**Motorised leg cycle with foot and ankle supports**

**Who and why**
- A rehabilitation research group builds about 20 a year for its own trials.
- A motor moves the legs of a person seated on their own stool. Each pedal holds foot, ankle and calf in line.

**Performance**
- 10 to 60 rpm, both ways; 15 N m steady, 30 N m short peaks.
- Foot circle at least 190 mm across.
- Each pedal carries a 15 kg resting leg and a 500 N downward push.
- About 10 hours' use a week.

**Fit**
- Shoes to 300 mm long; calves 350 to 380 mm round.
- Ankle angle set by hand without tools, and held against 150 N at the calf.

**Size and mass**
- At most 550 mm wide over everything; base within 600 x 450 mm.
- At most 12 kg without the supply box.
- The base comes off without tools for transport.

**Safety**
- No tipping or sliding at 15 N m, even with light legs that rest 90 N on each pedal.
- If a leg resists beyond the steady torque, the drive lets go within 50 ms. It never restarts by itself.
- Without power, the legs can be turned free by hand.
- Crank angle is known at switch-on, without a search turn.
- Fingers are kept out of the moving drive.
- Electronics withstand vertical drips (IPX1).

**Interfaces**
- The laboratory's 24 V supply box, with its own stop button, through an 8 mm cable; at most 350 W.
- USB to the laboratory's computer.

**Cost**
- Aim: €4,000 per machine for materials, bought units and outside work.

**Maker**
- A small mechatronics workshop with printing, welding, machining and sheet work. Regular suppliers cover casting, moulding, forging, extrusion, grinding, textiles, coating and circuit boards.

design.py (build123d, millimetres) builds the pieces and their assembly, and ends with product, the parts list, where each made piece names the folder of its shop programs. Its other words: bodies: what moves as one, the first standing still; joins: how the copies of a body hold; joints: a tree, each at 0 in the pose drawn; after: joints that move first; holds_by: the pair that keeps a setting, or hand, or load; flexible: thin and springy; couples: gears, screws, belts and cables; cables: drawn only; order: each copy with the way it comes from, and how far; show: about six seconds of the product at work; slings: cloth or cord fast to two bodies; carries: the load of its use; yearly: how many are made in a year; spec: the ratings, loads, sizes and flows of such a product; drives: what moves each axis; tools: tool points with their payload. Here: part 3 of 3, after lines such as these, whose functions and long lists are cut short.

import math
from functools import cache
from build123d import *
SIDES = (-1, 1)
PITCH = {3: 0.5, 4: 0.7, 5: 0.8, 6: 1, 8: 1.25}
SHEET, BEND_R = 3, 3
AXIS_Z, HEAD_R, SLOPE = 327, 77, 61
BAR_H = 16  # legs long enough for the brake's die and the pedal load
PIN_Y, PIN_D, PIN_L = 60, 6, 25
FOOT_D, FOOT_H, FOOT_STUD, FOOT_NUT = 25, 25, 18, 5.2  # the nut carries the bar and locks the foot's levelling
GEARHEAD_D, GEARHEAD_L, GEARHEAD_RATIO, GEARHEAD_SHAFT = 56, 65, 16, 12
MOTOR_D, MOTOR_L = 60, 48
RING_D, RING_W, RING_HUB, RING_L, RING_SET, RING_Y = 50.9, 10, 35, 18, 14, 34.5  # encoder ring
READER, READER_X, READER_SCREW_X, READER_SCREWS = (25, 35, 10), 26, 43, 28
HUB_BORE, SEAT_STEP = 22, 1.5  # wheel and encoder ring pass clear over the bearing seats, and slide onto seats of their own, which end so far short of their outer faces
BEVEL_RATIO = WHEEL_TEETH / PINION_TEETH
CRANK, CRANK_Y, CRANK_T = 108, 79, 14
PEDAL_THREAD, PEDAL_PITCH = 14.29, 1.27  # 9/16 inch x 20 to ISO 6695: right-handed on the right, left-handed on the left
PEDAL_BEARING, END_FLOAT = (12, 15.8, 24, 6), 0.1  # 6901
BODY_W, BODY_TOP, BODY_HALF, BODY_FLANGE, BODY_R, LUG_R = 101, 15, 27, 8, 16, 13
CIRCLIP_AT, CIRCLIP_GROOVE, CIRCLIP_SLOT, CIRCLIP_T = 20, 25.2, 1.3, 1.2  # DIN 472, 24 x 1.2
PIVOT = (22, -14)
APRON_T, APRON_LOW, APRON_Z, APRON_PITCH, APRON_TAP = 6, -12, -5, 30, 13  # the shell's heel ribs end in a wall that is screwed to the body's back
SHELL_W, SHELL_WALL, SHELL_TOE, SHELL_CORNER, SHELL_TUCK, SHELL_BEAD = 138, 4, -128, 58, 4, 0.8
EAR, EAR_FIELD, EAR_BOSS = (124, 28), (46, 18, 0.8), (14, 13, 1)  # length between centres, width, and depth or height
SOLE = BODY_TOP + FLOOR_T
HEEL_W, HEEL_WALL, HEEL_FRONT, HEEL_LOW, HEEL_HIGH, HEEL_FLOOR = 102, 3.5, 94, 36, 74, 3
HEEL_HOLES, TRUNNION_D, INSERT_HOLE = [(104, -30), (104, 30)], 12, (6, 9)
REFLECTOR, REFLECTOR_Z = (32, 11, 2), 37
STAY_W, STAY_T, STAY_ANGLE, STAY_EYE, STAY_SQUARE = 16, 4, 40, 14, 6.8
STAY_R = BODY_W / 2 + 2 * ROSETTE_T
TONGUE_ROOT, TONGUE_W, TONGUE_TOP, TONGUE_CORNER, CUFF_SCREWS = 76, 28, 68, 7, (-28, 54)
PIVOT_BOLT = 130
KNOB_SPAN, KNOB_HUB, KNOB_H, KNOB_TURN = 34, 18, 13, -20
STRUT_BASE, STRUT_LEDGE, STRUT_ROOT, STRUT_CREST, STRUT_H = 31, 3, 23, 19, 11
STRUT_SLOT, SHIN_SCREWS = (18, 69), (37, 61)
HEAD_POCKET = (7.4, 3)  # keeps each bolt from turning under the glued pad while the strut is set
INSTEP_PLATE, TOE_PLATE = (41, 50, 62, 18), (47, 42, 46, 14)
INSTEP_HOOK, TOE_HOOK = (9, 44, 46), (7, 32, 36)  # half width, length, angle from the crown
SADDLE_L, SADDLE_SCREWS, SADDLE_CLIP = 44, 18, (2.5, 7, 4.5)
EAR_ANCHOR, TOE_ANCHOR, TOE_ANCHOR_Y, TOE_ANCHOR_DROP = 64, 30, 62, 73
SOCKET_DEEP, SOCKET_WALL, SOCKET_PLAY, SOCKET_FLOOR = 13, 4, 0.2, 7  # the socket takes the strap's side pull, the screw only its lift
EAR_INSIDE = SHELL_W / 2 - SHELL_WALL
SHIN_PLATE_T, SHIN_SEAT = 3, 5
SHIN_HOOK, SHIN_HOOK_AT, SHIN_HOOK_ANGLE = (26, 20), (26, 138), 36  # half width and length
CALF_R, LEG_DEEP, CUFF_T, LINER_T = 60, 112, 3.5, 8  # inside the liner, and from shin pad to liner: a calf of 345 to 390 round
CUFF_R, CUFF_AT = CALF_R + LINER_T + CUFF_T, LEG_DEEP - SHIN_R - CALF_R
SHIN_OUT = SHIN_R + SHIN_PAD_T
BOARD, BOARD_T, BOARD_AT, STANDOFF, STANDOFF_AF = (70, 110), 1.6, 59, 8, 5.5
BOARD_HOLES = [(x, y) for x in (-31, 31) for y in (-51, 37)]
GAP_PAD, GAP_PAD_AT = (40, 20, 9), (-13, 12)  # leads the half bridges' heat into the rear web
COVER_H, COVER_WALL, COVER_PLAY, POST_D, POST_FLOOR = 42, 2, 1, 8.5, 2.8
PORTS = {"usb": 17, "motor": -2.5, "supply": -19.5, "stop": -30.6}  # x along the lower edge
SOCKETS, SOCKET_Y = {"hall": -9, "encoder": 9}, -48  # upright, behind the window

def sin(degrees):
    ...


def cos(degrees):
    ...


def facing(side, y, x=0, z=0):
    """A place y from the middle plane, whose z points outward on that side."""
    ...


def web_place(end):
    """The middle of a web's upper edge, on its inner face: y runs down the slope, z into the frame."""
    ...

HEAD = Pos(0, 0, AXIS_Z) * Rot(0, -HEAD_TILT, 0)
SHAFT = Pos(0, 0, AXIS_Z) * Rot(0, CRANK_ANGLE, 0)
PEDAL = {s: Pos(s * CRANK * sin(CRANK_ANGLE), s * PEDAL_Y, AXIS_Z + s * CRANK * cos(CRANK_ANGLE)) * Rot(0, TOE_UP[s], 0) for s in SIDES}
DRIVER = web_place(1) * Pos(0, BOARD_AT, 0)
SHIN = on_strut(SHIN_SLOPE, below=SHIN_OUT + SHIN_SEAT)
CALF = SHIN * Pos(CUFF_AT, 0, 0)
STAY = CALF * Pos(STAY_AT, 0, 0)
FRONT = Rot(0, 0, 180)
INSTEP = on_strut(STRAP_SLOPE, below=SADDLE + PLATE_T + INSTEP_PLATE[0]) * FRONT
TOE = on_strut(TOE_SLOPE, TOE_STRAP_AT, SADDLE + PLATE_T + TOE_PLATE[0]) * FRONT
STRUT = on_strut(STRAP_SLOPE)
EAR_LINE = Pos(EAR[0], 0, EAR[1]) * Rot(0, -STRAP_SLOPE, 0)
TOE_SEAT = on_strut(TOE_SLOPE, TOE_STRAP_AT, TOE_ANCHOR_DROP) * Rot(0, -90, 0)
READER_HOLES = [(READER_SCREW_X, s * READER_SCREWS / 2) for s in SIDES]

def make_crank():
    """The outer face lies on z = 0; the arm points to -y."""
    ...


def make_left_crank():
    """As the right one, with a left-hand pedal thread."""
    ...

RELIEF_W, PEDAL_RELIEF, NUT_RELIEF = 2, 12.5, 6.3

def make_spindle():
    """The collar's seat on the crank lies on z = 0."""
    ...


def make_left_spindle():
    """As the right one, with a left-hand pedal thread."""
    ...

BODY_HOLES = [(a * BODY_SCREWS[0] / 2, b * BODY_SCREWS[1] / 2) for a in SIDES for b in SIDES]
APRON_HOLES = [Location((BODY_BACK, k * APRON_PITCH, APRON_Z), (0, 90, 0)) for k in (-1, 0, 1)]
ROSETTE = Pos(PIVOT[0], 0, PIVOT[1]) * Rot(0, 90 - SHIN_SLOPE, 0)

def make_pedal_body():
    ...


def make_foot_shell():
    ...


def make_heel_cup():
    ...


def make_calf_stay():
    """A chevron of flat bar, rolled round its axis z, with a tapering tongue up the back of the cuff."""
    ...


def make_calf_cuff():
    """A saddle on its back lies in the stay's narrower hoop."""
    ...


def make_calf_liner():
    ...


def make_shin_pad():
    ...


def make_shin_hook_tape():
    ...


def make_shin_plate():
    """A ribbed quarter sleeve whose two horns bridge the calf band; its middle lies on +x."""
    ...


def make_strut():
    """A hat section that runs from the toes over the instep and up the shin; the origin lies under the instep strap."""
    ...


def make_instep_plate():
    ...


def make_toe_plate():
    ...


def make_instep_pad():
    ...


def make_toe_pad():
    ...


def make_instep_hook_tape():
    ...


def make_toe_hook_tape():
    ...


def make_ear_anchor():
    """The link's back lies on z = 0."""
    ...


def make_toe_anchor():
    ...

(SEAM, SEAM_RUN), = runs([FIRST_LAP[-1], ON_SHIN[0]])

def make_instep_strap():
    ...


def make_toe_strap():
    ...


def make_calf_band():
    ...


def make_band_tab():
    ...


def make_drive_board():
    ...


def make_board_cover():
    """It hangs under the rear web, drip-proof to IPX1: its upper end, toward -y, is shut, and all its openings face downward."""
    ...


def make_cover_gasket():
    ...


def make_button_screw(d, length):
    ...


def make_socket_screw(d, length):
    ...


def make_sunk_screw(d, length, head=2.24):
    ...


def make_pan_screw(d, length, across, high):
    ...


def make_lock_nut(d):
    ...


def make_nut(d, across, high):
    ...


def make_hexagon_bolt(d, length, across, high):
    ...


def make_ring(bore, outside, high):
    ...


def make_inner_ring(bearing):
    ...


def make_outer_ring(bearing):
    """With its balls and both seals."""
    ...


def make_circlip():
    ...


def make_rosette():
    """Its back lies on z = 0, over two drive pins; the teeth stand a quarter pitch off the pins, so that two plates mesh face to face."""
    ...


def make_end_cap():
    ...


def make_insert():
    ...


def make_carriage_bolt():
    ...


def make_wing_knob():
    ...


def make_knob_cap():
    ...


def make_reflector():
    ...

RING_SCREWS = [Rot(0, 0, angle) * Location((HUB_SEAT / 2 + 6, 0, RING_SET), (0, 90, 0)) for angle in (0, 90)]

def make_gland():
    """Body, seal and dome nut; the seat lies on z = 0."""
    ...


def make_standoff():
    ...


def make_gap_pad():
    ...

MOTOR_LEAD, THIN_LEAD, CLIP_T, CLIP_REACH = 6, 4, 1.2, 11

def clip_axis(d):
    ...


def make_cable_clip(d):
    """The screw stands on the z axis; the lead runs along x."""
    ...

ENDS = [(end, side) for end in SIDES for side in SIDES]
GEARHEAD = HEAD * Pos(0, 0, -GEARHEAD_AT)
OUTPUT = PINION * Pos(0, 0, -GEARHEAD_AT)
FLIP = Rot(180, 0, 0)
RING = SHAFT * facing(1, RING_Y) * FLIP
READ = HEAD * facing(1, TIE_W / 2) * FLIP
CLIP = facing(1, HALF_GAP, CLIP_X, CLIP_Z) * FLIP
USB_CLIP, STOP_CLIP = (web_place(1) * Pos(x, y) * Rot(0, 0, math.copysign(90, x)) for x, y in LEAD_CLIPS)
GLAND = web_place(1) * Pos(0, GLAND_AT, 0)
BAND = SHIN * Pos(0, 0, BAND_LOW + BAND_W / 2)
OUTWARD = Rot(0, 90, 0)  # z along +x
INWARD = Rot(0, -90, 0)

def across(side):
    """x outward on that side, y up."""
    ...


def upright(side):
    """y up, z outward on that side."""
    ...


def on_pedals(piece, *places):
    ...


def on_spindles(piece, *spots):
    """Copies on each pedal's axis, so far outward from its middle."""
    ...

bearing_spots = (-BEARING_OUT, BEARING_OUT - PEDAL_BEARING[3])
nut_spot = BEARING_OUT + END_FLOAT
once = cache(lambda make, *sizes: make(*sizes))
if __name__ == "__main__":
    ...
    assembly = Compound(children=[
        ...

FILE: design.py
        *[READ * Pos(x, y, READER[2] - 3.2) * once(make_socket_screw, 3, 10) for x, y in READER_HOLES],  # Reader screw
        *[DRIVER * Pos(x, y) * once(make_standoff) for x, y in BOARD_HOLES],  # Standoff
        *[DRIVER * Pos(x, y, -SHEET) * FLIP * once(make_button_screw, 3, 6) for x, y in BOARD_HOLES],  # Standoff screw
        DRIVER * Pos(*GAP_PAD_AT, STANDOFF) * make_gap_pad(),  # Gap pad-1
        DRIVER * Pos(0, 0, STANDOFF) * make_drive_board(),  # Drive board-1
        DRIVER * make_board_cover(),  # Board cover-1
        DRIVER * make_cover_gasket(),  # Cover gasket-1
        *[DRIVER * Pos(x, y, STANDOFF + BOARD_T + POST_FLOOR) * once(make_socket_screw, 3, 8) for x, y in BOARD_HOLES],  # Cover screw
        GLAND * Pos(0, 0, -SHEET) * FLIP * make_gland(),  # Cable gland-1
        GLAND * make_nut(16, 22, 5),  # Gland nut-1
        CLIP * make_cable_clip(MOTOR_LEAD),  # Cable clip-1
        USB_CLIP * once(make_cable_clip, THIN_LEAD),  # USB clip-1
        STOP_CLIP * once(make_cable_clip, THIN_LEAD),  # Stop lead clip-1
        *[place * once(make_button_screw, 4, 12) for place in (CLIP * Pos(0, 0, 2 * CLIP_T), *[clip * Pos(0, 0, -SHEET) * FLIP for clip in (USB_CLIP, STOP_CLIP)])],  # Clip screw
        *[place * once(make_lock_nut, 4) for place in (CLIP * Pos(0, 0, -SHEET) * FLIP, *[clip * Pos(0, 0, 2 * CLIP_T) for clip in (USB_CLIP, STOP_CLIP)])],  # Clip nut
        SHAFT * facing(-1, CRANK_Y) * make_left_crank(),  # Left crank-1
        SHAFT * facing(1, CRANK_Y) * make_crank(),  # Crank-1
        *[SHAFT * facing(s, CRANK_Y) * once(make_button_screw, 6, 16) for s in SIDES],  # Crank screw
        SHAFT * facing(-1, CRANK_Y, 0, -CRANK) * make_left_spindle(),  # Left pedal spindle-1
        SHAFT * facing(1, CRANK_Y, 0, CRANK) * make_spindle(),  # Pedal spindle-1
        *on_spindles(make_inner_ring(PEDAL_BEARING), *bearing_spots),  # Pedal bearing inner
        *on_spindles(make_outer_ring(PEDAL_BEARING), *bearing_spots),  # Pedal bearing outer
        *on_spindles(make_ring(8.4, 16, 1.6), nut_spot),  # Spindle washer
        *on_spindles(make_lock_nut(8), nut_spot + 1.6),  # Spindle nut
        *on_spindles(make_end_cap(), BODY_W / 2),  # End cap
        *on_pedals(make_circlip(), *[facing(s, BODY_W / 2 - CIRCLIP_AT - CIRCLIP_T) for s in SIDES]),  # Circlip
        *on_pedals(make_pedal_body(), Pos()),  # Pedal body
        *on_pedals(make_foot_shell(), Pos()),  # Foot shell
        *on_pedals(once(make_sunk_screw, 4, 12), *[Pos(x, y, SOLE) for x, y in BODY_HOLES]),  # Shell screw
        *on_pedals(make_button_screw(5, 16), *[hole * Pos(0, 0, APRON_T) for hole in APRON_HOLES]),  # Apron screw
        *on_pedals(make_reflector(), Pos(SHELL_TOE + 1, 0, REFLECTOR_Z) * INWARD),  # Reflector
        *on_pedals(make_heel_cup(), Pos()),  # Heel cup
        *on_pedals(once(make_sunk_screw, 4, 16), *[Pos(x, y, SOLE + HEEL_FLOOR) for x, y in HEEL_HOLES]),  # Heel screw
        *on_pedals(once(make_lock_nut, 4), *[Pos(x, y, BODY_TOP) * FLIP for x, y in HEEL_HOLES]),  # Heel nut
        *on_pedals(make_insert(), *[facing(s, EAR_INSIDE, *EAR) for s in SIDES]),  # Heel insert
        *on_pedals(make_pan_screw(5, 12, 9.5, 3.7), *[facing(s, SHELL_W / 2 + EAR_BOSS[2], *EAR) for s in SIDES]),  # Ear screw
        *[PEDAL[s] * EAR_LINE * Pos(0, s * y, 0) * upright(s) * once(make_ear_anchor) for s in SIDES for y in (-EAR_INSIDE, HEEL_W / 2)],  # Ear anchor
        *on_pedals(make_toe_anchor(), *[TOE_SEAT * Pos(0, s * TOE_ANCHOR_Y, 0) * upright(s) for s in SIDES]),  # Toe anchor
        *on_pedals(make_pan_screw(2.9, 16, 5.5, 2.4), *[TOE_SEAT * Pos(0, s * TOE_ANCHOR_Y, -SOCKET_FLOOR) * FLIP for s in SIDES]),  # Anchor screw
        *on_pedals(once(make_rosette), *[ROSETTE * facing(s, BODY_W / 2) for s in SIDES]),  # Body rosette
        *on_pedals(once(make_rosette), *[ROSETTE * facing(s, STAY_R) * FLIP for s in SIDES]),  # Stay rosette
        *on_pedals(make_calf_stay(), STAY),  # Calf stay
        *[PEDAL[s] * ROSETTE * facing(-s, STAY_R + STAY_T) * once(make_carriage_bolt) for s in SIDES],  # Pivot bolt
        *[PEDAL[s] * facing(s, STAY_R + STAY_T, *PIVOT) * Rot(0, 0, s * KNOB_TURN) * once(make_wing_knob) for s in SIDES],  # Wing knob
        *[PEDAL[s] * facing(s, STAY_R + STAY_T, *PIVOT) * once(make_knob_cap) for s in SIDES],  # Knob cap
        *on_pedals(make_calf_cuff(), CALF),  # Calf cuff
        *on_pedals(make_calf_liner(), CALF),  # Calf liner
        *on_pedals(once(make_sunk_screw, 4, 20), *[CALF * Pos(CUFF_R - CUFF_T + 0.3, 0, z) * INWARD for z in CUFF_SCREWS]),  # Cuff screw
        *on_pedals(once(make_lock_nut, 4), *[STAY * Pos(STAY_R + STAY_T, 0, z) * OUTWARD for z in CUFF_SCREWS]),  # Cuff nut
        *on_pedals(make_strut(), STRUT),  # Strut
        *on_pedals(make_shin_plate(), SHIN * FRONT),  # Shin plate
        *on_pedals(make_shin_pad(), SHIN * FRONT),  # Shin pad
        *on_pedals(make_shin_hook_tape(), *[SHIN * FRONT * Pos(0, 0, z) * Rot(0, 0, s * SHIN_HOOK_ANGLE) for z in SHIN_HOOK_AT for s in SIDES]),  # Shin hook tape
        *on_pedals(make_hexagon_bolt(4, 25, 7, 2.8), *[SHIN * FRONT * Pos(SHIN_OUT + HEAD_POCKET[1], 0, z) * INWARD for z in SHIN_SCREWS]),  # Strut screw
        *on_pedals(once(make_lock_nut, 4), *[SHIN * FRONT * Pos(SHIN_OUT + SHIN_SEAT + STRUT_H, 0, z) * OUTWARD for z in SHIN_SCREWS]),  # Strut nut
        *on_pedals(make_instep_plate(), INSTEP),  # Instep plate
        *on_pedals(make_toe_plate(), TOE),  # Toe plate
        *on_pedals(make_sunk_screw(3, 12, 2), *[place * Pos(size[0] + 0.2, 0, s * SADDLE_SCREWS / 2) * INWARD for place, size in ((INSTEP, INSTEP_PLATE), (TOE, TOE_PLATE)) for s in SIDES]),  # Saddle screw
        *on_pedals(make_instep_pad(), INSTEP),  # Instep pad
        *on_pedals(make_toe_pad(), TOE),  # Toe pad
        *on_pedals(make_instep_hook_tape(), *[INSTEP * Rot(0, 0, s * INSTEP_HOOK[2]) for s in SIDES]),  # Instep hook tape
        *on_pedals(make_toe_hook_tape(), *[TOE * Rot(0, 0, s * TOE_HOOK[2]) for s in SIDES]),  # Toe hook tape
        *[PEDAL[s] * EAR_LINE * across(-s) * once(make_instep_strap) for s in SIDES],  # Instep strap
        *on_pedals(make_toe_strap(), TOE_SEAT * across(-1)),  # Toe strap
        *on_pedals(make_calf_band(), BAND),  # Calf band
        *on_pedals(make_band_tab(), BAND),  # Band tab
    ])


# ---- Product ----

ALU, SHEET_ALU, CRANK_ALU = "aluminium 6061-T6", "aluminium 5052-H32", "aluminium 7075-T6"
STEEL, STAY_STEEL = "alloy steel 42CrMo4", "structural steel S355"
BLACK, GREY, FOAM, WEBBING = "#161616 plastic", "#4a4a48 plastic", "#3f4243 foam", "#141414 fabric"
GEAR_MOTOR = f"flat brushless planetary gear motor 24 V 200 W, {GEARHEAD_RATIO}:1, 190 rpm, 5.5 N m rated and 11 N m peak, NEMA 23 flange, with Hall sensors"
BEVEL_SET = f"spiral bevel gear set, module 2, 45 and 15 teeth, hardened, keyed wheel with bore {HUB_BORE} H7, and shank pinion"  # runs on a brushed film of tacky NLGI 2 open-gear grease, renewed every 100 hours
ENCODER = f"magnetic encoder ring and reader 51, bore {HUB_BORE} H7, absolute 18 bit"
LOCK_PIN = "stainless quick-release threaded lock pin M6 x 25 with nylon T grip, blue collar and steel button"
ROSETTES = "pair of serrated locking plates 24, 72 face teeth, hardened, each with two 4 mm drive pins"
FOOT = "rubber buffer with stud 25 x 25, M6 x 18, 57 Shore A"
KNOB = "wing knob 34, M6 blind brass thread, with red cap"
CABLE_GLAND = "black nylon dome gland M16 x 1.5 for an 8 mm cable, with locknut"
NAMES = ("left", "right")


def made(folder, material, finish, *threads):
    return {"folder": folder, "material": material, "finish": finish, **({"threads": list(threads)} if threads else {})}


def unit(name, material, finish, grams, *threads):
    return {"bought": name, "material": material, "finish": finish, "grams": grams, **({"threads": list(threads)} if threads else {})}


def thread(male, d, start, end, pitch=None):
    return {"male": male, "d": d, "pitch": pitch or PITCH[d], "from": list(start), "to": list(end)}


CRANK_THREAD = thread(False, PEDAL_THREAD, (0, -CRANK, 0), (0, -CRANK, -CRANK_T), PEDAL_PITCH)
SPINDLE_THREAD = thread(True, PEDAL_THREAD, (0, 0, -CRANK_T), (0, 0, -RELIEF_W), PEDAL_PITCH)


def spot(place, *point):
    return [round(v, 3) for v in (place * Pos(*point)).position]


def way(place, *direction):
    return [round(a - b, 4) for a, b in zip((place * Pos(*direction)).position, place.position)]


def copies(name, count, first=1):
    return [f"{name}-{n}" for n in range(first, first + count)]


# Copies on each side of the machine, by the body that carries them
ON_CRANK = {"Main bearing inner": 1, "Crank": 1, "Crank screw": 1, "Pedal spindle": 1, "Pedal bearing inner": 2, "Spindle washer": 1, "Spindle nut": 1}
ON_PEDAL = {"Pedal bearing outer": 2, "End cap": 1, "Circlip": 2, "Pedal body": 1, "Body rosette": 2, "Foot shell": 1, "Shell screw": 4, "Apron screw": 3, "Reflector": 1, "Heel cup": 1, "Heel screw": 2, "Heel nut": 2, "Heel insert": 2, "Ear screw": 2,
            "Ear anchor": 2, "Toe anchor": 2, "Anchor screw": 2, "Strut": 1, "Shin plate": 1, "Shin pad": 1, "Shin hook tape": 4, "Strut screw": 2, "Strut nut": 2, "Instep plate": 1, "Toe plate": 1,
            "Saddle screw": 4, "Instep pad": 1, "Toe pad": 1, "Instep hook tape": 2, "Toe hook tape": 2, "Instep strap": 1, "Toe strap": 1}
ON_CALF = {"Calf stay": 1, "Stay rosette": 2, "Pivot bolt": 1, "Wing knob": 1, "Knob cap": 1, "Calf cuff": 1, "Calf liner": 1, "Cuff screw": 2, "Cuff nut": 2, "Calf band": 1, "Band tab": 1}
ON_FRAME = {"Cheek": 1, "Dowel": 2, "Cheek screw": 4, "Head bolt": 4, "Head nut": 4, "Bearing housing": 1, "Housing screw": 4, "Shaft shim": 1, "Main bearing outer": 1}
EACH_SIDE = {**ON_FRAME, **ON_CRANK, **ON_PEDAL, **ON_CALF}

HANDED = {"Crank": ["Left crank-1", "Crank-1"], "Pedal spindle": ["Left pedal spindle-1", "Pedal spindle-1"]}


def of(side, *names):
    return [copy for name in names for copy in HANDED.get(name, copies(name, 2 * EACH_SIDE[name]))[(side > 0) * EACH_SIDE[name]:][:EACH_SIDE[name]]]


def joined(how, one, *others):
    return [[of(s, one)[0], copy, how] for s in SIDES for copy in of(s, *others)]


def put(what, direction=(0, 0, 1), travel=30):
    return {"put": [what] if isinstance(what, str) else what, "from": list(direction), "travel": travel}


def group(name, steps, direction, travel):
    return [{"group": name, "steps": steps}, put(f"@{name}", direction, travel)]


def foot_steps(n):
    return group(f"foot {n}", [{"put": [f"Foot stud-{n}", f"Rubber foot-{n}"]}, put(f"Foot nut-{n}", (0, 0, 1), 20)], (0, 0, -1), 30)


def driver_steps():
    """Board, cover and standoffs go in and come out as one, between the side plates."""
    up, down = way(DRIVER, 0, 0, 1), way(DRIVER, 0, 0, -1)
    steps = [{"put": ["Drive board-1"]}, put("Gap pad-1", down, 10), put(copies("Standoff", 4), down, 10), put("Board cover-1", up, 45), put(copies("Cover screw", 4), up, 45)]
    return [put("Cover gasket-1", up, 10), {"group": "driver", "steps": steps}, {"put": ["@driver"], "path": [way(DRIVER, 0, 0, 10), way(DRIVER, 0, 45, 0), [0, 0, -240]]},
            put(copies("Standoff screw", 4), down, 10)]


def head_steps():
    """The bare gear frame, which is bolted in before any gear."""
    left, right = (0, -1, 0), (0, 1, 0)
    dowels = lambda k: [put(of(s, "Dowel")[k], (0, s, 0), 15) for s in SIDES]
    return [
        {"put": ["Motor plate-1"]},
        *dowels(0),
        *group("right cheek", [{"put": ["Top plate-1"]}, *dowels(1), put("Cheek-2", right, 10), put("Encoder reader-1", left, 80), put(copies("Reader screw", 2), left, 80)], right, 90),
        put(of(1, "Cheek screw"), right, 15),
        put("Cheek-1", left, 10),
        put(of(-1, "Cheek screw"), left, 15),
    ]


def hub_steps(side):
    out, inward = (0, side, 0), (0, -side, 0)
    steps = [{"put": of(side, "Bearing housing")}, put(of(side, "Shaft shim"), inward, 25), put(of(side, "Main bearing inner", "Main bearing outer"), inward, 25)]
    return [*group(f"{NAMES[side > 0]} hub", steps, out, 40), put(of(side, "Housing screw"), out, 15)]


def gear_steps():
    """The frame lies on its left side: the wheel stands centred in the left hub, and the shaft slides into it. The pinion is turned into mesh last.

    The wheel is turned onto its key by hand, 13 before the left bearing grips. The crank screws' threads then draw each bearing home by a sleeve on its inner ring, through the housing's lip.
    """
    down, right = way(HEAD, 0, 0, -1), (0, 1, 0)
    shaft = [{"put": ["Crank shaft-1"]}, put("Wheel key-1", way(SHAFT, 0, 0, -1), 5), put("Encoder ring-1", right, 60),
             *[put(f"Ring set screw-{k + 1}", way(RING * place, 0, 0, 1), 8) for k, place in enumerate(RING_SCREWS)], put("Spacer-1", right, 45)]
    bearing = lambda n: put([f"Pinion bearing inner-{n}", f"Pinion bearing outer-{n}"], down, 40)
    pinion = [{"put": ["Bevel pinion-1"]}, put("Pinion shim-1", down, 40), bearing(1), put("Spacer-2", down, 30), bearing(2), put("Pinion shim-2", down, 10), put("Pinion circlip-1", down, 10), put("Pinion housing-1", down, 35)]
    return [
        *hub_steps(-1),
        {"put": ["Bevel wheel-1"], "path": [[0, 8, 0], way(HEAD, -130, 0, 0)]},
        {"put": ["Mesh guard-1"], "path": [[0, 9, 0], way(HEAD, -95, 0, 0), way(HEAD, 0, 0, 150)]},
        put(copies("Guard screw", 2), down, 25),
        *group("shaft", shaft, right, 135),
        *hub_steps(1),
        {"group": "pinion", "steps": pinion},
        {"put": ["@pinion"], "path": [way(HEAD, 0, 0, -14), way(HEAD, 0, 0, -280)], "lead": PINION_LEAD, "at": spot(HEAD, 0, 0, 0)},
        *group("gear motor", [{"put": ["Gearhead-1", "Motor-1", "Output shaft-1"]}, put("Pinion key-1", way(OUTPUT, 1, 0, 0), 10)], down, 280),
        *[{"put": copies("Gearhead screw", 2, first), "path": [way(HEAD, 0, 0, -51), way(HEAD, end * 50, 0, 0)]} for first, end in zip((1, 3), SIDES)],
        *[step for first, end, name in ((1, -1, "Front"), (3, 1, "Rear")) for step in (
            put(f"{name} gear cover-1", way(HEAD, end, 0, 0), 35),
            put(copies("Gear cover screw", 2, first), way(HEAD, 0, 0, -1), 15),
            put(copies("Gear cover screw", 2, first + 4), way(HEAD, 0, 0, 1), 15))],
    ]


def pedal_steps(side):
    """Each pedal is built on its spindle, with its orthosis."""
    name, out, inward = NAMES[side > 0], (0, side, 0), (0, -side, 0)
    pedal, here = PEDAL[side], lambda *names: of(side, *names)
    up, shin, calf = way(pedal, 0, 0, 1), pedal * SHIN * FRONT, pedal * CALF
    instep, toe, toe_seat = pedal * INSTEP, pedal * TOE, pedal * TOE_SEAT
    pairs = lambda piece, travel: [put(copy, (0, s, 0), travel) for s, copy in zip(SIDES, here(piece))]
    rings = list(zip(here("Pedal bearing inner"), here("Pedal bearing outer")))
    return [
        {"put": here("Pedal body")},
        *pairs("Circlip", 25),
        *pairs("Body rosette", 8),
        put(list(rings[0]), inward, 25),
        put(list(rings[1]), out, 25),
        put(here("Pedal spindle"), inward, 110),
        put(here("Spindle washer"), out, 20),
        put(here("Spindle nut"), out, 20),
        put(here("End cap"), out, 10),
        *group(f"{name} shell", [{"put": here("Foot shell")}, put(here("Reflector"), way(pedal, -1, 0, 0), 5), put(here("Toe anchor"), way(toe_seat, 0, 0, 1), 35), put(here("Anchor screw"), way(toe_seat, 0, 0, -1), 25)], up, 40),
        put(here("Apron screw"), way(pedal, 1, 0, 0), 18),
        put(here("Shell screw"), up, 15),
        *group(f"{name} heel", [{"put": here("Heel cup")}, *pairs("Heel insert", 10), *[put(copy, (0, s * side, 0), 16) for s, copy in zip(SIDES, here("Ear anchor"))]], up, 40),
        *pairs("Ear screw", 12),
        put(here("Heel screw"), up, 15),
        put(here("Heel nut"), way(pedal, 0, 0, -1), 20),
        {"group": f"{name} calf", "steps": [
            {"put": here("Calf stay")},
            *[put(copy, (0, -s, 0), 8) for s, copy in zip(SIDES, here("Stay rosette"))],
            put(here("Calf cuff"), way(calf, -1, 0, 0), 20),
            put(here("Cuff screw"), way(calf, -1, 0, 0), 25),
            put(here("Cuff nut"), way(calf, 1, 0, 0), 12),
            put(here("Calf liner"), way(calf, -1, 0, 0), 45),
        ]},
        {"put": [f"@{name} calf"],  # it passes the ear anchors' heads 2 off the middle, and its legs spring over the teeth
         "path": [way(pedal, 64 * cos(STAY_ANGLE), 0, 64 * sin(STAY_ANGLE)), way(pedal, 0, 0, 12), [0, 2 * side, 0], way(pedal * EAR_LINE, 0, 0, 100)]},
        put(here("Pivot bolt"), inward, PIVOT_BOLT + 5),
        put(here("Wing knob"), out, 12),
        put(here("Knob cap"), out, 3),
        *group(f"{name} guard", [
            {"put": here("Strut")},
            put(here("Instep plate"), way(instep, -1, 0, 0), 20),
            put(here("Saddle screw")[:2], way(instep, -1, 0, 0), 15),
            put(here("Instep pad"), way(instep, -1, 0, 0), 40),
            put(here("Toe plate"), way(toe, -1, 0, 0), 20),
            put(here("Saddle screw")[2:], way(toe, -1, 0, 0), 15),
            put(here("Toe pad"), way(toe, -1, 0, 0), 40),
            *[put(copy, way(place, cos(tape[2]), s * sin(tape[2]), 0), 5) for piece, place, tape in (("Instep hook tape", instep, INSTEP_HOOK), ("Toe hook tape", toe, TOE_HOOK)) for s, copy in zip(SIDES, here(piece))],
            put(here("Shin plate"), way(shin, -1, 0, 0), 20),
            put(here("Strut screw"), way(shin, -1, 0, 0), 28),
            put(here("Strut nut"), way(shin, 1, 0, 0), 12),
            put(here("Shin hook tape"), way(shin, -1, 0, 0), 30),
            put(here("Shin pad"), way(shin, -1, 0, 0), 45),
        ], way(shin, 1, 0, 0), 100),
        *[{"put": here(piece), "in_place": "threaded"} for piece in ("Instep strap", "Toe strap", "Calf band")],
        put(here("Band tab"), way(pedal * BAND, sin(SEAM), -cos(SEAM), 0), 10),
    ]


def lead(d, finish, *stations):
    return {"d": d, "finish": finish, "through": [["frame", spot(place, *point), way(place, *direction)] for place, point, direction in stations]}


def port(name, aside=0, inward=1):
    """Where a lead meets its plug on the board, and its heading there."""
    return DRIVER, (PORTS[name] + aside, BOARD[1] / 2 - PLUG_DEEP, STANDOFF + BOARD_T + (14 if name == "usb" else 5)), (0, -inward, 0)


def socket(name):
    """A sensor's lead rises through the cover's window to its plug, so that drips run off it outside."""
    return [(DRIVER, (SOCKETS[name], SOCKET_Y, z), (0, 0, -1)) for z in (COVER_H, STANDOFF + BOARD_T + 2 * PLUG_DEEP)]


def through_clip(place, d, heading=1):
    return [(place, (s * heading * 6, CLIP_REACH, clip_axis(d)), (heading, 0, 0)) for s in SIDES]


FLOOR = Pos()
PLUG_DEEP = 4
ROCK = 16  # each foot rocks so far with the leg's swing
QUARTER_TURNS = [90 * k for k in (*range(1, 9), *range(7, 3, -1))]
MOTOR_END = -GEARHEAD_L - MOTOR_L - 5
ENCODER_OUT = READER_X + READER[0] + 4
PINION_LEAD = 107  # of its spiral teeth

product = {
    "name": "Motorised leg cycle with ankle-foot orthoses",
    "yearly": 20,
    "pieces": {
        "Left side plate": made("left_side_plate", SHEET_ALU, "aluminium"),
        "Right side plate": made("right_side_plate", SHEET_ALU, "aluminium"),
        "Front web": made("front_web", SHEET_ALU, "aluminium"),
        "Rear web": made("rear_web", SHEET_ALU, "aluminium"),
        "Floor bar": made("floor_bar", SHEET_ALU, "aluminium"),
        "Ballast": made("ballast", STAY_STEEL, "black paint"),
        "Bar bush": made("bar_bush", ALU, "aluminium"),
        "Cheek": made("cheek", ALU, "aluminium"),
        "Top plate": made("top_plate", ALU, "aluminium"),
        "Motor plate": made("motor_plate", ALU, "aluminium"),
        "Bearing housing": made("bearing_housing", ALU, "aluminium"),
        "Pinion housing": made("pinion_housing", ALU, "aluminium"),
        "Crank shaft": made("crank_shaft", STEEL, "blackened steel"),
        "Spacer": made("spacer", ALU, "aluminium"),
        "Crank": made("crank", CRANK_ALU, "aluminium", CRANK_THREAD),
        "Left crank": made("left_crank", CRANK_ALU, "aluminium", {**CRANK_THREAD, "left": True}),
        "Pedal spindle": made("pedal_spindle", STEEL, "blackened steel", SPINDLE_THREAD),
        "Left pedal spindle": made("left_pedal_spindle", STEEL, "blackened steel", {**SPINDLE_THREAD, "left": True}),
        "Pedal body": made("pedal_body", ALU, "black anodised aluminium"),
        "Foot shell": made("foot_shell", "PA12", BLACK),
        "Heel cup": made("heel_cup", "PA12", BLACK),
        "Calf stay": made("calf_stay", STAY_STEEL, "black paint"),
        "Calf cuff": made("calf_cuff", "PA12", BLACK),
        "Calf liner": made("calf_liner", "foam", "#141414 foam"),
        "Strut": made("strut", "PA12", GREY),
        "Shin plate": made("shin_plate", "PA12", GREY),
        "Shin pad": made("shin_pad", "foam", FOAM),
        "Shin hook tape": made("shin_hook_tape", "fabric", WEBBING),
        "Instep plate": made("instep_plate", "PA12", GREY),
        "Toe plate": made("toe_plate", "PA12", GREY),
        "Instep pad": made("instep_pad", "foam", FOAM),
        "Toe pad": made("toe_pad", "foam", FOAM),
        "Instep hook tape": made("instep_hook_tape", "fabric", WEBBING),
        "Toe hook tape": made("toe_hook_tape", "fabric", WEBBING),
        "Ear anchor": made("ear_anchor", "PA12", GREY),
        "Toe anchor": made("toe_anchor", "PA12", GREY),
        "Instep strap": made("instep_strap", "fabric", WEBBING),
        "Toe strap": made("toe_strap", "fabric", WEBBING),
        "Calf band": made("calf_band", "fabric", "#1e1e20 fabric"),
        "Band tab": made("band_tab", "fabric", WEBBING),
        "Drive board": made("drive_board", "FR4", "green"),
        "Mesh guard": made("mesh_guard", "PA12", BLACK),
        "Front gear cover": made("front_gear_cover", "PA12", BLACK),
        "Rear gear cover": made("rear_gear_cover", "PA12", BLACK),
        "Board cover": made("board_cover", "PA12", BLACK),
        "Cover gasket": made("cover_gasket", "foam", "#141414 foam"),
        "Gearhead": unit(GEAR_MOTOR, "steel", "blackened steel", 1000),
        "Motor": unit(GEAR_MOTOR, "steel", "black paint", 480),
        "Output shaft": unit(GEAR_MOTOR, "steel", "bright steel", 40),
        "Bevel wheel": unit(BEVEL_SET, "steel C45", "blackened steel", 510),
        "Bevel pinion": unit(BEVEL_SET, "steel C45", "blackened steel", 154),
        "Encoder ring": unit(ENCODER, "mild steel S235", "blackened steel", 166, *[thread(False, 4, spot(place, 0, 0, (RING_HUB - HUB_BORE) / 2 - 6), spot(place, 0, 0, -6)) for place in RING_SCREWS]),
        "Encoder reader": unit(ENCODER, "zinc die casting", "zinc", 32),
        "Main bearing inner": {"bought": "BEARING 6004"},
        "Main bearing outer": {"bought": "BEARING 6004"},
        "Pinion bearing inner": {"bought": "BEARING 6004"},
        "Pinion bearing outer": {"bought": "BEARING 6004"},
        "Pedal bearing inner": {"bought": "BEARING 6901"},
        "Pedal bearing outer": {"bought": "BEARING 6901"},
        "Wheel key": unit("parallel key DIN6885 A 6 x 6 x 20, steel C45", "steel C45", "bright steel", 5.3),
        "Pinion key": unit("parallel key DIN6885 A 4 x 4 x 20, steel C45", "steel C45", "bright steel", 2.4),
        "Circlip": unit("bore circlip DIN 472 24 x 1.2, groove 25.2 x 1.3", "spring steel", "blackened steel", 1.4),
        "Pinion circlip": unit("shaft circlip DIN 471 20 x 1.2, groove 19 x 1.3", "spring steel", "blackened steel", 1.3),
        "Body rosette": unit(ROSETTES, "steel C45", "blackened steel", 9),
        "Stay rosette": unit(ROSETTES, "steel C45", "blackened steel", 9),
        "End cap": unit("push-in rubber cap for a 24 mm bore", "rubber NBR", "black rubber", 1.9),
        "Foot stud": unit(FOOT, "zinc steel", "zinc steel", 8, thread(True, 6, (0, 0, 0), (0, 0, FOOT_STUD))),
        "Rubber foot": unit(FOOT, "rubber", "black rubber", 11),
        "Threaded lock pin": unit(LOCK_PIN, "stainless steel 304", "stainless steel", 11, thread(True, PIN_D, (0, 0, -PIN_L), (0, 0, -BAR_H))),
        "Lock pin ring": unit(LOCK_PIN, "aluminium", "#1f4fb4 paint", 0.8),
        "Lock pin handle": unit(LOCK_PIN, "PA6", BLACK, 4.5),
        "Pivot bolt": unit(f"carriage bolt M6 x {PIVOT_BOLT}, DIN 603, class 8.8, black", "zinc steel", "blackened steel", 30, thread(True, 6, (0, 0, -PIVOT_BOLT), (0, 0, 24 - PIVOT_BOLT))),
        "Wing knob": unit(KNOB, "PA6", BLACK, 8, thread(False, 6, (0, 0, 0), (0, 0, KNOB_H - 2.5))),
        "Knob cap": unit(KNOB, "PA6", "#d8321e plastic", 0.3),
        "Reflector": unit("self-adhesive reflector 32 x 11, red", "acrylic", "#5c0f0c plastic", 0.8),
        "Cable gland": unit(CABLE_GLAND, "PA6", BLACK, 6.4, thread(True, 16, (0, 0, 0), (0, 0, -8), 1.5)),
        "Gland nut": unit(CABLE_GLAND, "PA6", BLACK, 1.3, thread(False, 16, (0, 0, 0), (0, 0, 5), 1.5)),
        "Cable clip": {**unit("nylon P-clip 6 mm, 10 wide, M4, black", "PA6", BLACK, 0.65), "flexible": True},
        **{name: {**unit("nylon P-clip 4 mm, 10 wide, M4, black", "PA6", BLACK, 0.55), "flexible": True} for name in ("USB clip", "Stop lead clip")},
        "Standoff": unit("hexagon standoff M3 x 8, female-female, 5.5 across flats, brass", "brass", "brass", 1.41, *[thread(False, 3, (0, 0, z), (0, 0, STANDOFF / 2)) for z in (0, STANDOFF)]),
        "Gap pad": unit("soft self-adhesive silicone gap pad 40 x 20 x 9, 3 W/mK", "silicone", "#7d8fa3 plastic", 20),
        "Shaft shim": unit("shim ring 30 x 42 x 0.5, steel, DIN 988", "mild steel", "bright steel", 2.6),
        "Pinion shim": unit("shim ring 20 x 28 x 0.5, steel, DIN 988", "mild steel", "bright steel", 1.2),
        "Saddle screw": unit("countersunk screw for plastics 3 x 12", "zinc steel", "zinc steel", 0.6, thread(True, 3, (0, 0, -1.5), (0, 0, -12), -1.3)),
        "Crank screw": {"bought": "ISO7380 M6x16", "finish": "zinc steel"},  # class 10.9, at 10 N m: the taper then carries 110 N m before a flat lifts
        "Head bolt": {"bought": "ISO7380 M6x16", "finish": "blackened steel"},
        "Clinch nut": {"bought": "CLINCH M6", "finish": "zinc steel"},
        **{name: {"bought": size, "finish": "stainless steel"} for name, size in {
            "Dowel": "ISO2338 4x12", "Cheek screw": "ISO10642 M4x12", "Head nut": "ISO7040 M6", "Housing screw": "ISO4762 M5x8",
            "Gearhead screw": "ISO4762 M5x50", "Ring set screw": "ISO4026 M4x6", "Reader screw": "ISO4762 M3x10", "Cover screw": "ISO4762 M3x8",
            "Clip screw": "ISO7380 M4x12", "Clip nut": "ISO10511 M4", "Foot nut": "ISO4032 M6", "Spindle washer": "ISO7089 M8", "Spindle nut": "ISO7040 M8",
            "Shell screw": "ISO10642 M4x12", "Heel insert": "INSERT M5x8", "Ear screw": "ISO7045 M5x12", "Anchor screw": "TAPPING 2.9x16", "Cuff screw": "ISO10642 M4x20",
            "Cuff nut": "ISO10511 M4", "Strut screw": "ISO4017 M4x25", "Strut nut": "ISO10511 M4", "Heel screw": "ISO10642 M4x16", "Heel nut": "ISO10511 M4", "Guard screw": "TAPPING 3.5x19",
            "Standoff screw": "ISO7380 M3x6", "Apron screw": "ISO7380 M5x16", "Gear cover screw": "ISO7380 M4x12", "Ballast screw": "ISO7380 M6x16"}.items()},
    },
    "bodies": {
        "frame": ["Left side plate-1"],
        "crank": ["Crank shaft-1", "Wheel key-1", "Bevel wheel-1", "Encoder ring-1", *copies("Ring set screw", 2), "Spacer-1", *of(-1, *ON_CRANK), *of(1, *ON_CRANK)],
        "pinion": ["Output shaft-1", "Pinion key-1", "Bevel pinion-1", *copies("Pinion shim", 2), *copies("Pinion bearing inner", 2), "Spacer-2", "Pinion circlip-1"],
        **{f"{name} pedal": of(s, *ON_PEDAL) for s, name in zip(SIDES, NAMES)},
        **{f"{name} calf": of(s, *ON_CALF) for s, name in zip(SIDES, NAMES)},
    },
    "joins": [
        *[[f"{plate} side plate-1", f"{web} web-1", "weld"] for plate in ("Left", "Right") for web in ("Front", "Rear")],  # TIG, at the tabs
        *[[of(s, "Dowel")[k], plate, "press"] for s in SIDES for k, plate in enumerate(("Motor plate-1", "Top plate-1"))],
        *joined("press", "Bearing housing", "Main bearing outer"),
        *[["Crank shaft-1", copy, "press"] for s in SIDES for copy in of(s, "Main bearing inner", "Crank")],
        *[[one, ring, "press"] for one, name in (("Pinion housing-1", "Pinion bearing outer"), ("Bevel pinion-1", "Pinion bearing inner")) for ring in copies(name, 2)],
        ["Bevel pinion-1", "Pinion circlip-1", "snap"],
        *joined("press", "Pedal body", "Pedal bearing outer", "End cap", "Body rosette"),
        *joined("press", "Calf stay", "Stay rosette"),
        *joined("snap", "Pedal body", "Circlip"),
        *[[f"Clinch nut-{n + 1}", f"{NAMES[side > 0].title()} side plate-1", "press"] for n, (_, side) in enumerate(ENDS)],
        *[[f"Bar bush-{n + 1}", f"Floor bar-{1 + (end > 0)}", "press"] for n, (end, _) in enumerate(ENDS)],
        *joined("press", "Heel cup", "Heel insert"),  # knurled and melted in
        *joined("glue", "Crank", "Pedal spindle"),  # at 35 N m, with medium thread locker against pedalling backward; the screws that turn with the shaft have it too
        *[["Crank shaft-1", screw, "glue"] for screw in copies("Crank screw", 2)],
        *[["Encoder ring-1", screw, "glue"] for screw in copies("Ring set screw", 2)],
        ["Drive board-1", "Gap pad-1", "glue"],
        ["Rear web-1", "Cover gasket-1", "glue"],
        *joined("glue", "Foot shell", "Reflector"),
        *joined("glue", "Calf cuff", "Calf liner"),
        *joined("glue", "Shin plate", "Shin pad", "Shin hook tape"),
        *joined("glue", "Instep plate", "Instep pad", "Instep hook tape"),
        *joined("glue", "Toe plate", "Toe pad", "Toe hook tape"),
        *joined("tie", "Instep strap", "Ear anchor", "Strut"),  # sewn to one anchor, drawn tight through the other and closed over the strut by hook and loop
        *joined("tie", "Toe strap", "Toe anchor", "Strut"),  # as the instep strap
        *joined("tie", "Calf band", "Calf cuff"),  # wrapped round cuff, leg and shin pad, and round the cuff again
        *joined("sew", "Calf band", "Band tab"),  # sewn to the band's outer end; it hooks on anywhere along the first lap
    ],
    "joints": [
        {"name": "crank", "type": "hinge", "on": "frame", "moves": "crank", "at": [0, 0, AXIS_Z], "axis": [0, -1, 0]},
        {"name": "pinion", "type": "hinge", "on": "frame", "moves": "pinion", "at": spot(GEARHEAD, 0, 0, 0), "axis": way(HEAD, 0, 0, 1)},
        # The strapped-in leg sets each pedal's angle. An empty pedal clears the floor only with its crank within 35 degrees of the top, so the start button is pressed only with both feet in:
        # no sensor checks this, and an empty orthosis that meets the floor trips the drive at 150 N.
        *[{"name": f"{name} pedal", "type": "hinge", "on": "crank", "moves": f"{name} pedal", "at": spot(PEDAL[s], 0, 0, 0), "axis": [0, -1, 0], "holds_by": "load",
           **({"after": {"crank": 180, "right pedal": -180}} if s < 0 else {})} for s, name in zip(SIDES, NAMES)],
        # With its knob two turns slack, each stay clicks from the ear anchors' bosses to their heads in steps of 5 degrees; tight, the rosettes' teeth lock it.
        *[{"name": f"{name} calf", "type": "hinge", "on": f"{name} pedal", "moves": f"{name} calf", "at": spot(PEDAL[s], PIVOT[0], 0, PIVOT[1]), "axis": [0, -1, 0], "range": [-9, 7],
           "holds_by": [of(s, name)[s > 0] for name in ("Stay rosette", "Body rosette")]} for s, name in zip(SIDES, NAMES)],
    ],
    "couples": [{"follows": "pinion", "drive": "crank", "ratio": BEVEL_RATIO, "between": ["Bevel pinion-1", "Bevel wheel-1"]}],
    "slings": [[of(s, "Calf band")[0], f"{name} calf", f"{name} pedal"] for s, name in zip(SIDES, NAMES)],
    # 190 rpm and 5.5 N m at the gearhead give 63 rpm and 15.8 N m at the crank, through 45 : 15 teeth at 96%. The stop chain allows the peak for 30 ms.
    "drives": [{"joint": "crank", "by": ["Gearhead-1", "Output shaft-1"], "rated": 15, "peak": 30, "speed": 360, "brake": False}],
    "tools": [{"on": of(s, "Foot shell")[0], "at": spot(PEDAL[s], 0, 0, SOLE), "payload_kg": 15} for s in SIDES],
    # Supply: 24 V, 21 A from the external box, which holds the 500 W medical mains supply, a latching stop button that cuts this rail and, behind that, the braking shunt.
    #   The grey cable (2 x 2.5 mm2) brings it through the gland to J1 and the 15 A fuse F1. 30 N m at full speed take 350 W.
    # 5 V, 1 A: diode D2 and converter U1, for the controller A1, the stop chain, the Hall sensors and the encoder. 12 V, 1 A: converter U2, for the gate drivers U3 to U5 and the comparators U11 to U13.
    # Motor, 7.5 A at the crank's 15 N m and 14.5 A at 30 N m: three half bridges Q1 to Q6, which with their shunts lose 2 W and 5 W at 31 kHz; phase lead (3 x 1.5 mm2) to J2 (16 A).
    #   The shunts R15 to R17 and amplifiers U6 to U8 read each phase's current both ways. There is no holding brake: without power the cranks turn by hand.
    # Stop chain: the latch U10 shuts all three drivers down, whatever the program does,
    #   when the 24 V rail falls under 19 V (U15), as by the box's stop button; when the watchdog U9 misses A1 for 10 ms; or when the stop loop through J5 opens.
    #   Only a new press on the start button sets it again, and only while A1 consents; A1 cannot start the drive. Both buttons, stop (break contact) and start (make contact),
    #   are in the user's hand, on the second thin lead (3 cores), and like the box are left out.
    # Hall sensors: lead to J3. Absolute crank encoder (SSI), which needs no homing turn: lead to J4. Set values and readings: USB lead from A1 to the computer.
    "cables": [
        lead(8, "#8e9398 plastic", (GLAND, (0, 0, 6), (0, 0, -1)), (GLAND, (0, 0, -28), (0, 0, -1)), (FLOOR, (268, 6, 122), (0.15, 0.25, -0.95)), (FLOOR, (242, 78, 62), (-0.55, 0.65, -0.5)), (FLOOR, (203, 124, 26), (-0.6, 0.7, -0.4)), (FLOOR, (150, 192, 4), (-0.6, 0.8, 0)),
             (FLOOR, (4, 347, 4), (-0.85, 0.5, 0)), (FLOOR, (-75, 395, 4), (-0.65, 0.75, 0)), (FLOOR, (-113, 535, 4), (-0.25, 1, 0)), (FLOOR, (-212, 705, 4), (-0.65, 0.75, 0))),
        *[lead(3, colour, (GLAND, (s * 1.7, 0, 6), (0, 0, 1)), (GLAND, (s * 2 - 8, -4, 30), (-0.7, -0.7, 0)), port("supply", s * 2.54)) for s, colour in zip(SIDES, ("red plastic", "black plastic"))],
        lead(MOTOR_LEAD, "black plastic", (GEARHEAD, (MOTOR_D / 4, 10, MOTOR_END), (0, 0, -1)), (FLOOR, (58, 20, 99), (-0.95, 0.15, -0.25)), (FLOOR, (25, 30, 71), (0, 0.15, -1)), *through_clip(CLIP, MOTOR_LEAD),
             (FLOOR, (135, 8, 62), (0.8, -0.3, 0.5)), (DRIVER, (PORTS["motor"], 78, 42), (0, -0.3, -0.95)), port("motor")),
        lead(4, "black plastic", (GEARHEAD, (MOTOR_D / 4, -10, MOTOR_END), (0, 0, -1)), (GEARHEAD, (30, -12, MOTOR_END - 15), (1, -0.1, 0)), (GEARHEAD, (45, -14, MOTOR_END), (0, 0, 1)),
             (GEARHEAD, (40, -12, -52), (0, 0.1, 1)), *socket("hall")),
        lead(4.5, "black plastic", (READ, (ENCODER_OUT, 0, READER[2] / 2), (1, 0, 0)), (HEAD, (71, 28, -16), (0, -0.1, -1)), (HEAD, (66, 22, -64), (-0.3, -0.1, -1)), (GEARHEAD, (37, 14, -14), (-0.1, -0.15, -1)), *socket("encoder")),
        lead(THIN_LEAD, "black plastic", port("usb", inward=-1), *through_clip(USB_CLIP, THIN_LEAD), (FLOOR, (302, 12, 54), (0.8, 0, -0.6)), (FLOOR, (332, 50, 2), (-0.1, 1, 0)), (FLOOR, (280, 257, 2), (-0.7, 0.7, 0))),
        lead(THIN_LEAD, "black plastic", port("stop", inward=-1), *through_clip(STOP_CLIP, THIN_LEAD, -1), (FLOOR, (306, -10, 60), (0.85, 0.2, -0.5)), (FLOOR, (344, 44, 2), (0.1, 1, 0)), (FLOOR, (340, 150, 2), (0.3, 0.95, 0))),
    ],
    "order": [
        {"put": ["Left side plate-1"]},
        put(["Front web-1"], way(web_place(-1), 0, 0, -1), 10),
        put(["Rear web-1"], way(web_place(1), 0, 0, -1), 10),
        put("Right side plate-1", (0, 1, 0), 10),
        put("Cable gland-1", way(GLAND, 0, 0, -1), 15),
        put("Gland nut-1", way(GLAND, 0, 0, 1), 8),
        put(copies("Clinch nut", 4), (0, 0, -1), 5),
        *group("head", head_steps(), way(HEAD, 0, 0, 1), 150),
        *[step for s in SIDES for step in (*[{"put": of(s, "Head bolt")[k:k + 2], "path": [[0, -s * 18, 0], way(HEAD, end * 90, 0, 0)]} for k, end in zip((0, 2), SIDES)], put(of(s, "Head nut"), (0, s, 0), 10))],
        *gear_steps(),
        *driver_steps(),
        put(["USB clip-1", "Stop lead clip-1"], way(DRIVER, 0, 0, 1), 10),
        put(copies("Clip screw", 2, 2), way(DRIVER, 0, 0, -1), 15),
        put(copies("Clip nut", 2, 2), way(DRIVER, 0, 0, 1), 10),
        put("Cable clip-1", (0, -1, 0), 10),
        put("Clip screw-1", (0, -1, 0), 15),
        put("Clip nut-1", (0, 1, 0), 10),
        *[step for k, end in enumerate(SIDES) for step in (
            *group(f"bar {k + 1}", [{"put": [f"Floor bar-{k + 1}"]}, put(copies("Bar bush", 2, 2 * k + 1), (0, 0, -1), 20), *([put("Ballast-1", (0, 0, 1), 10), put(copies("Ballast screw", 2), (0, 0, -1), 20)] if end < 0 else []), *[step for n in (2 * k + 1, 2 * k + 2) for step in foot_steps(n)]], (end, 0, 0), 50),
            *[put([f"Threaded lock pin-{n}", f"Lock pin ring-{n}", f"Lock pin handle-{n}"], (0, 0, 1), 26) for n in (2 * k + 1, 2 * k + 2)])],
        *[step for s, name in zip(SIDES, NAMES) for step in (put(of(s, "Crank"), (0, s, 0), 20), put(of(s, "Crank screw"), (0, s, 0), 20), *group(f"{name} pedal", pedal_steps(s), (0, s, 0), 20))],
    ],
    "show": [{"move": {"crank": angle, **{f"{name} pedal": round(-angle - s * ROCK * sin(angle)) for s, name in zip(SIDES, NAMES)}}, "seconds": 0.5, "steady": True} for angle in QUARTER_TURNS],
    "carries": [{"on": of(s, "Foot shell"), "newtons": 500} for s in SIDES],
    "spec": {"grams": 11400, "volts": 24, "watts": 350, "loads": [{"joint": "crank", "newton_metres": 30}]},  # the mass is an estimate, with the ballast and without the external box
}
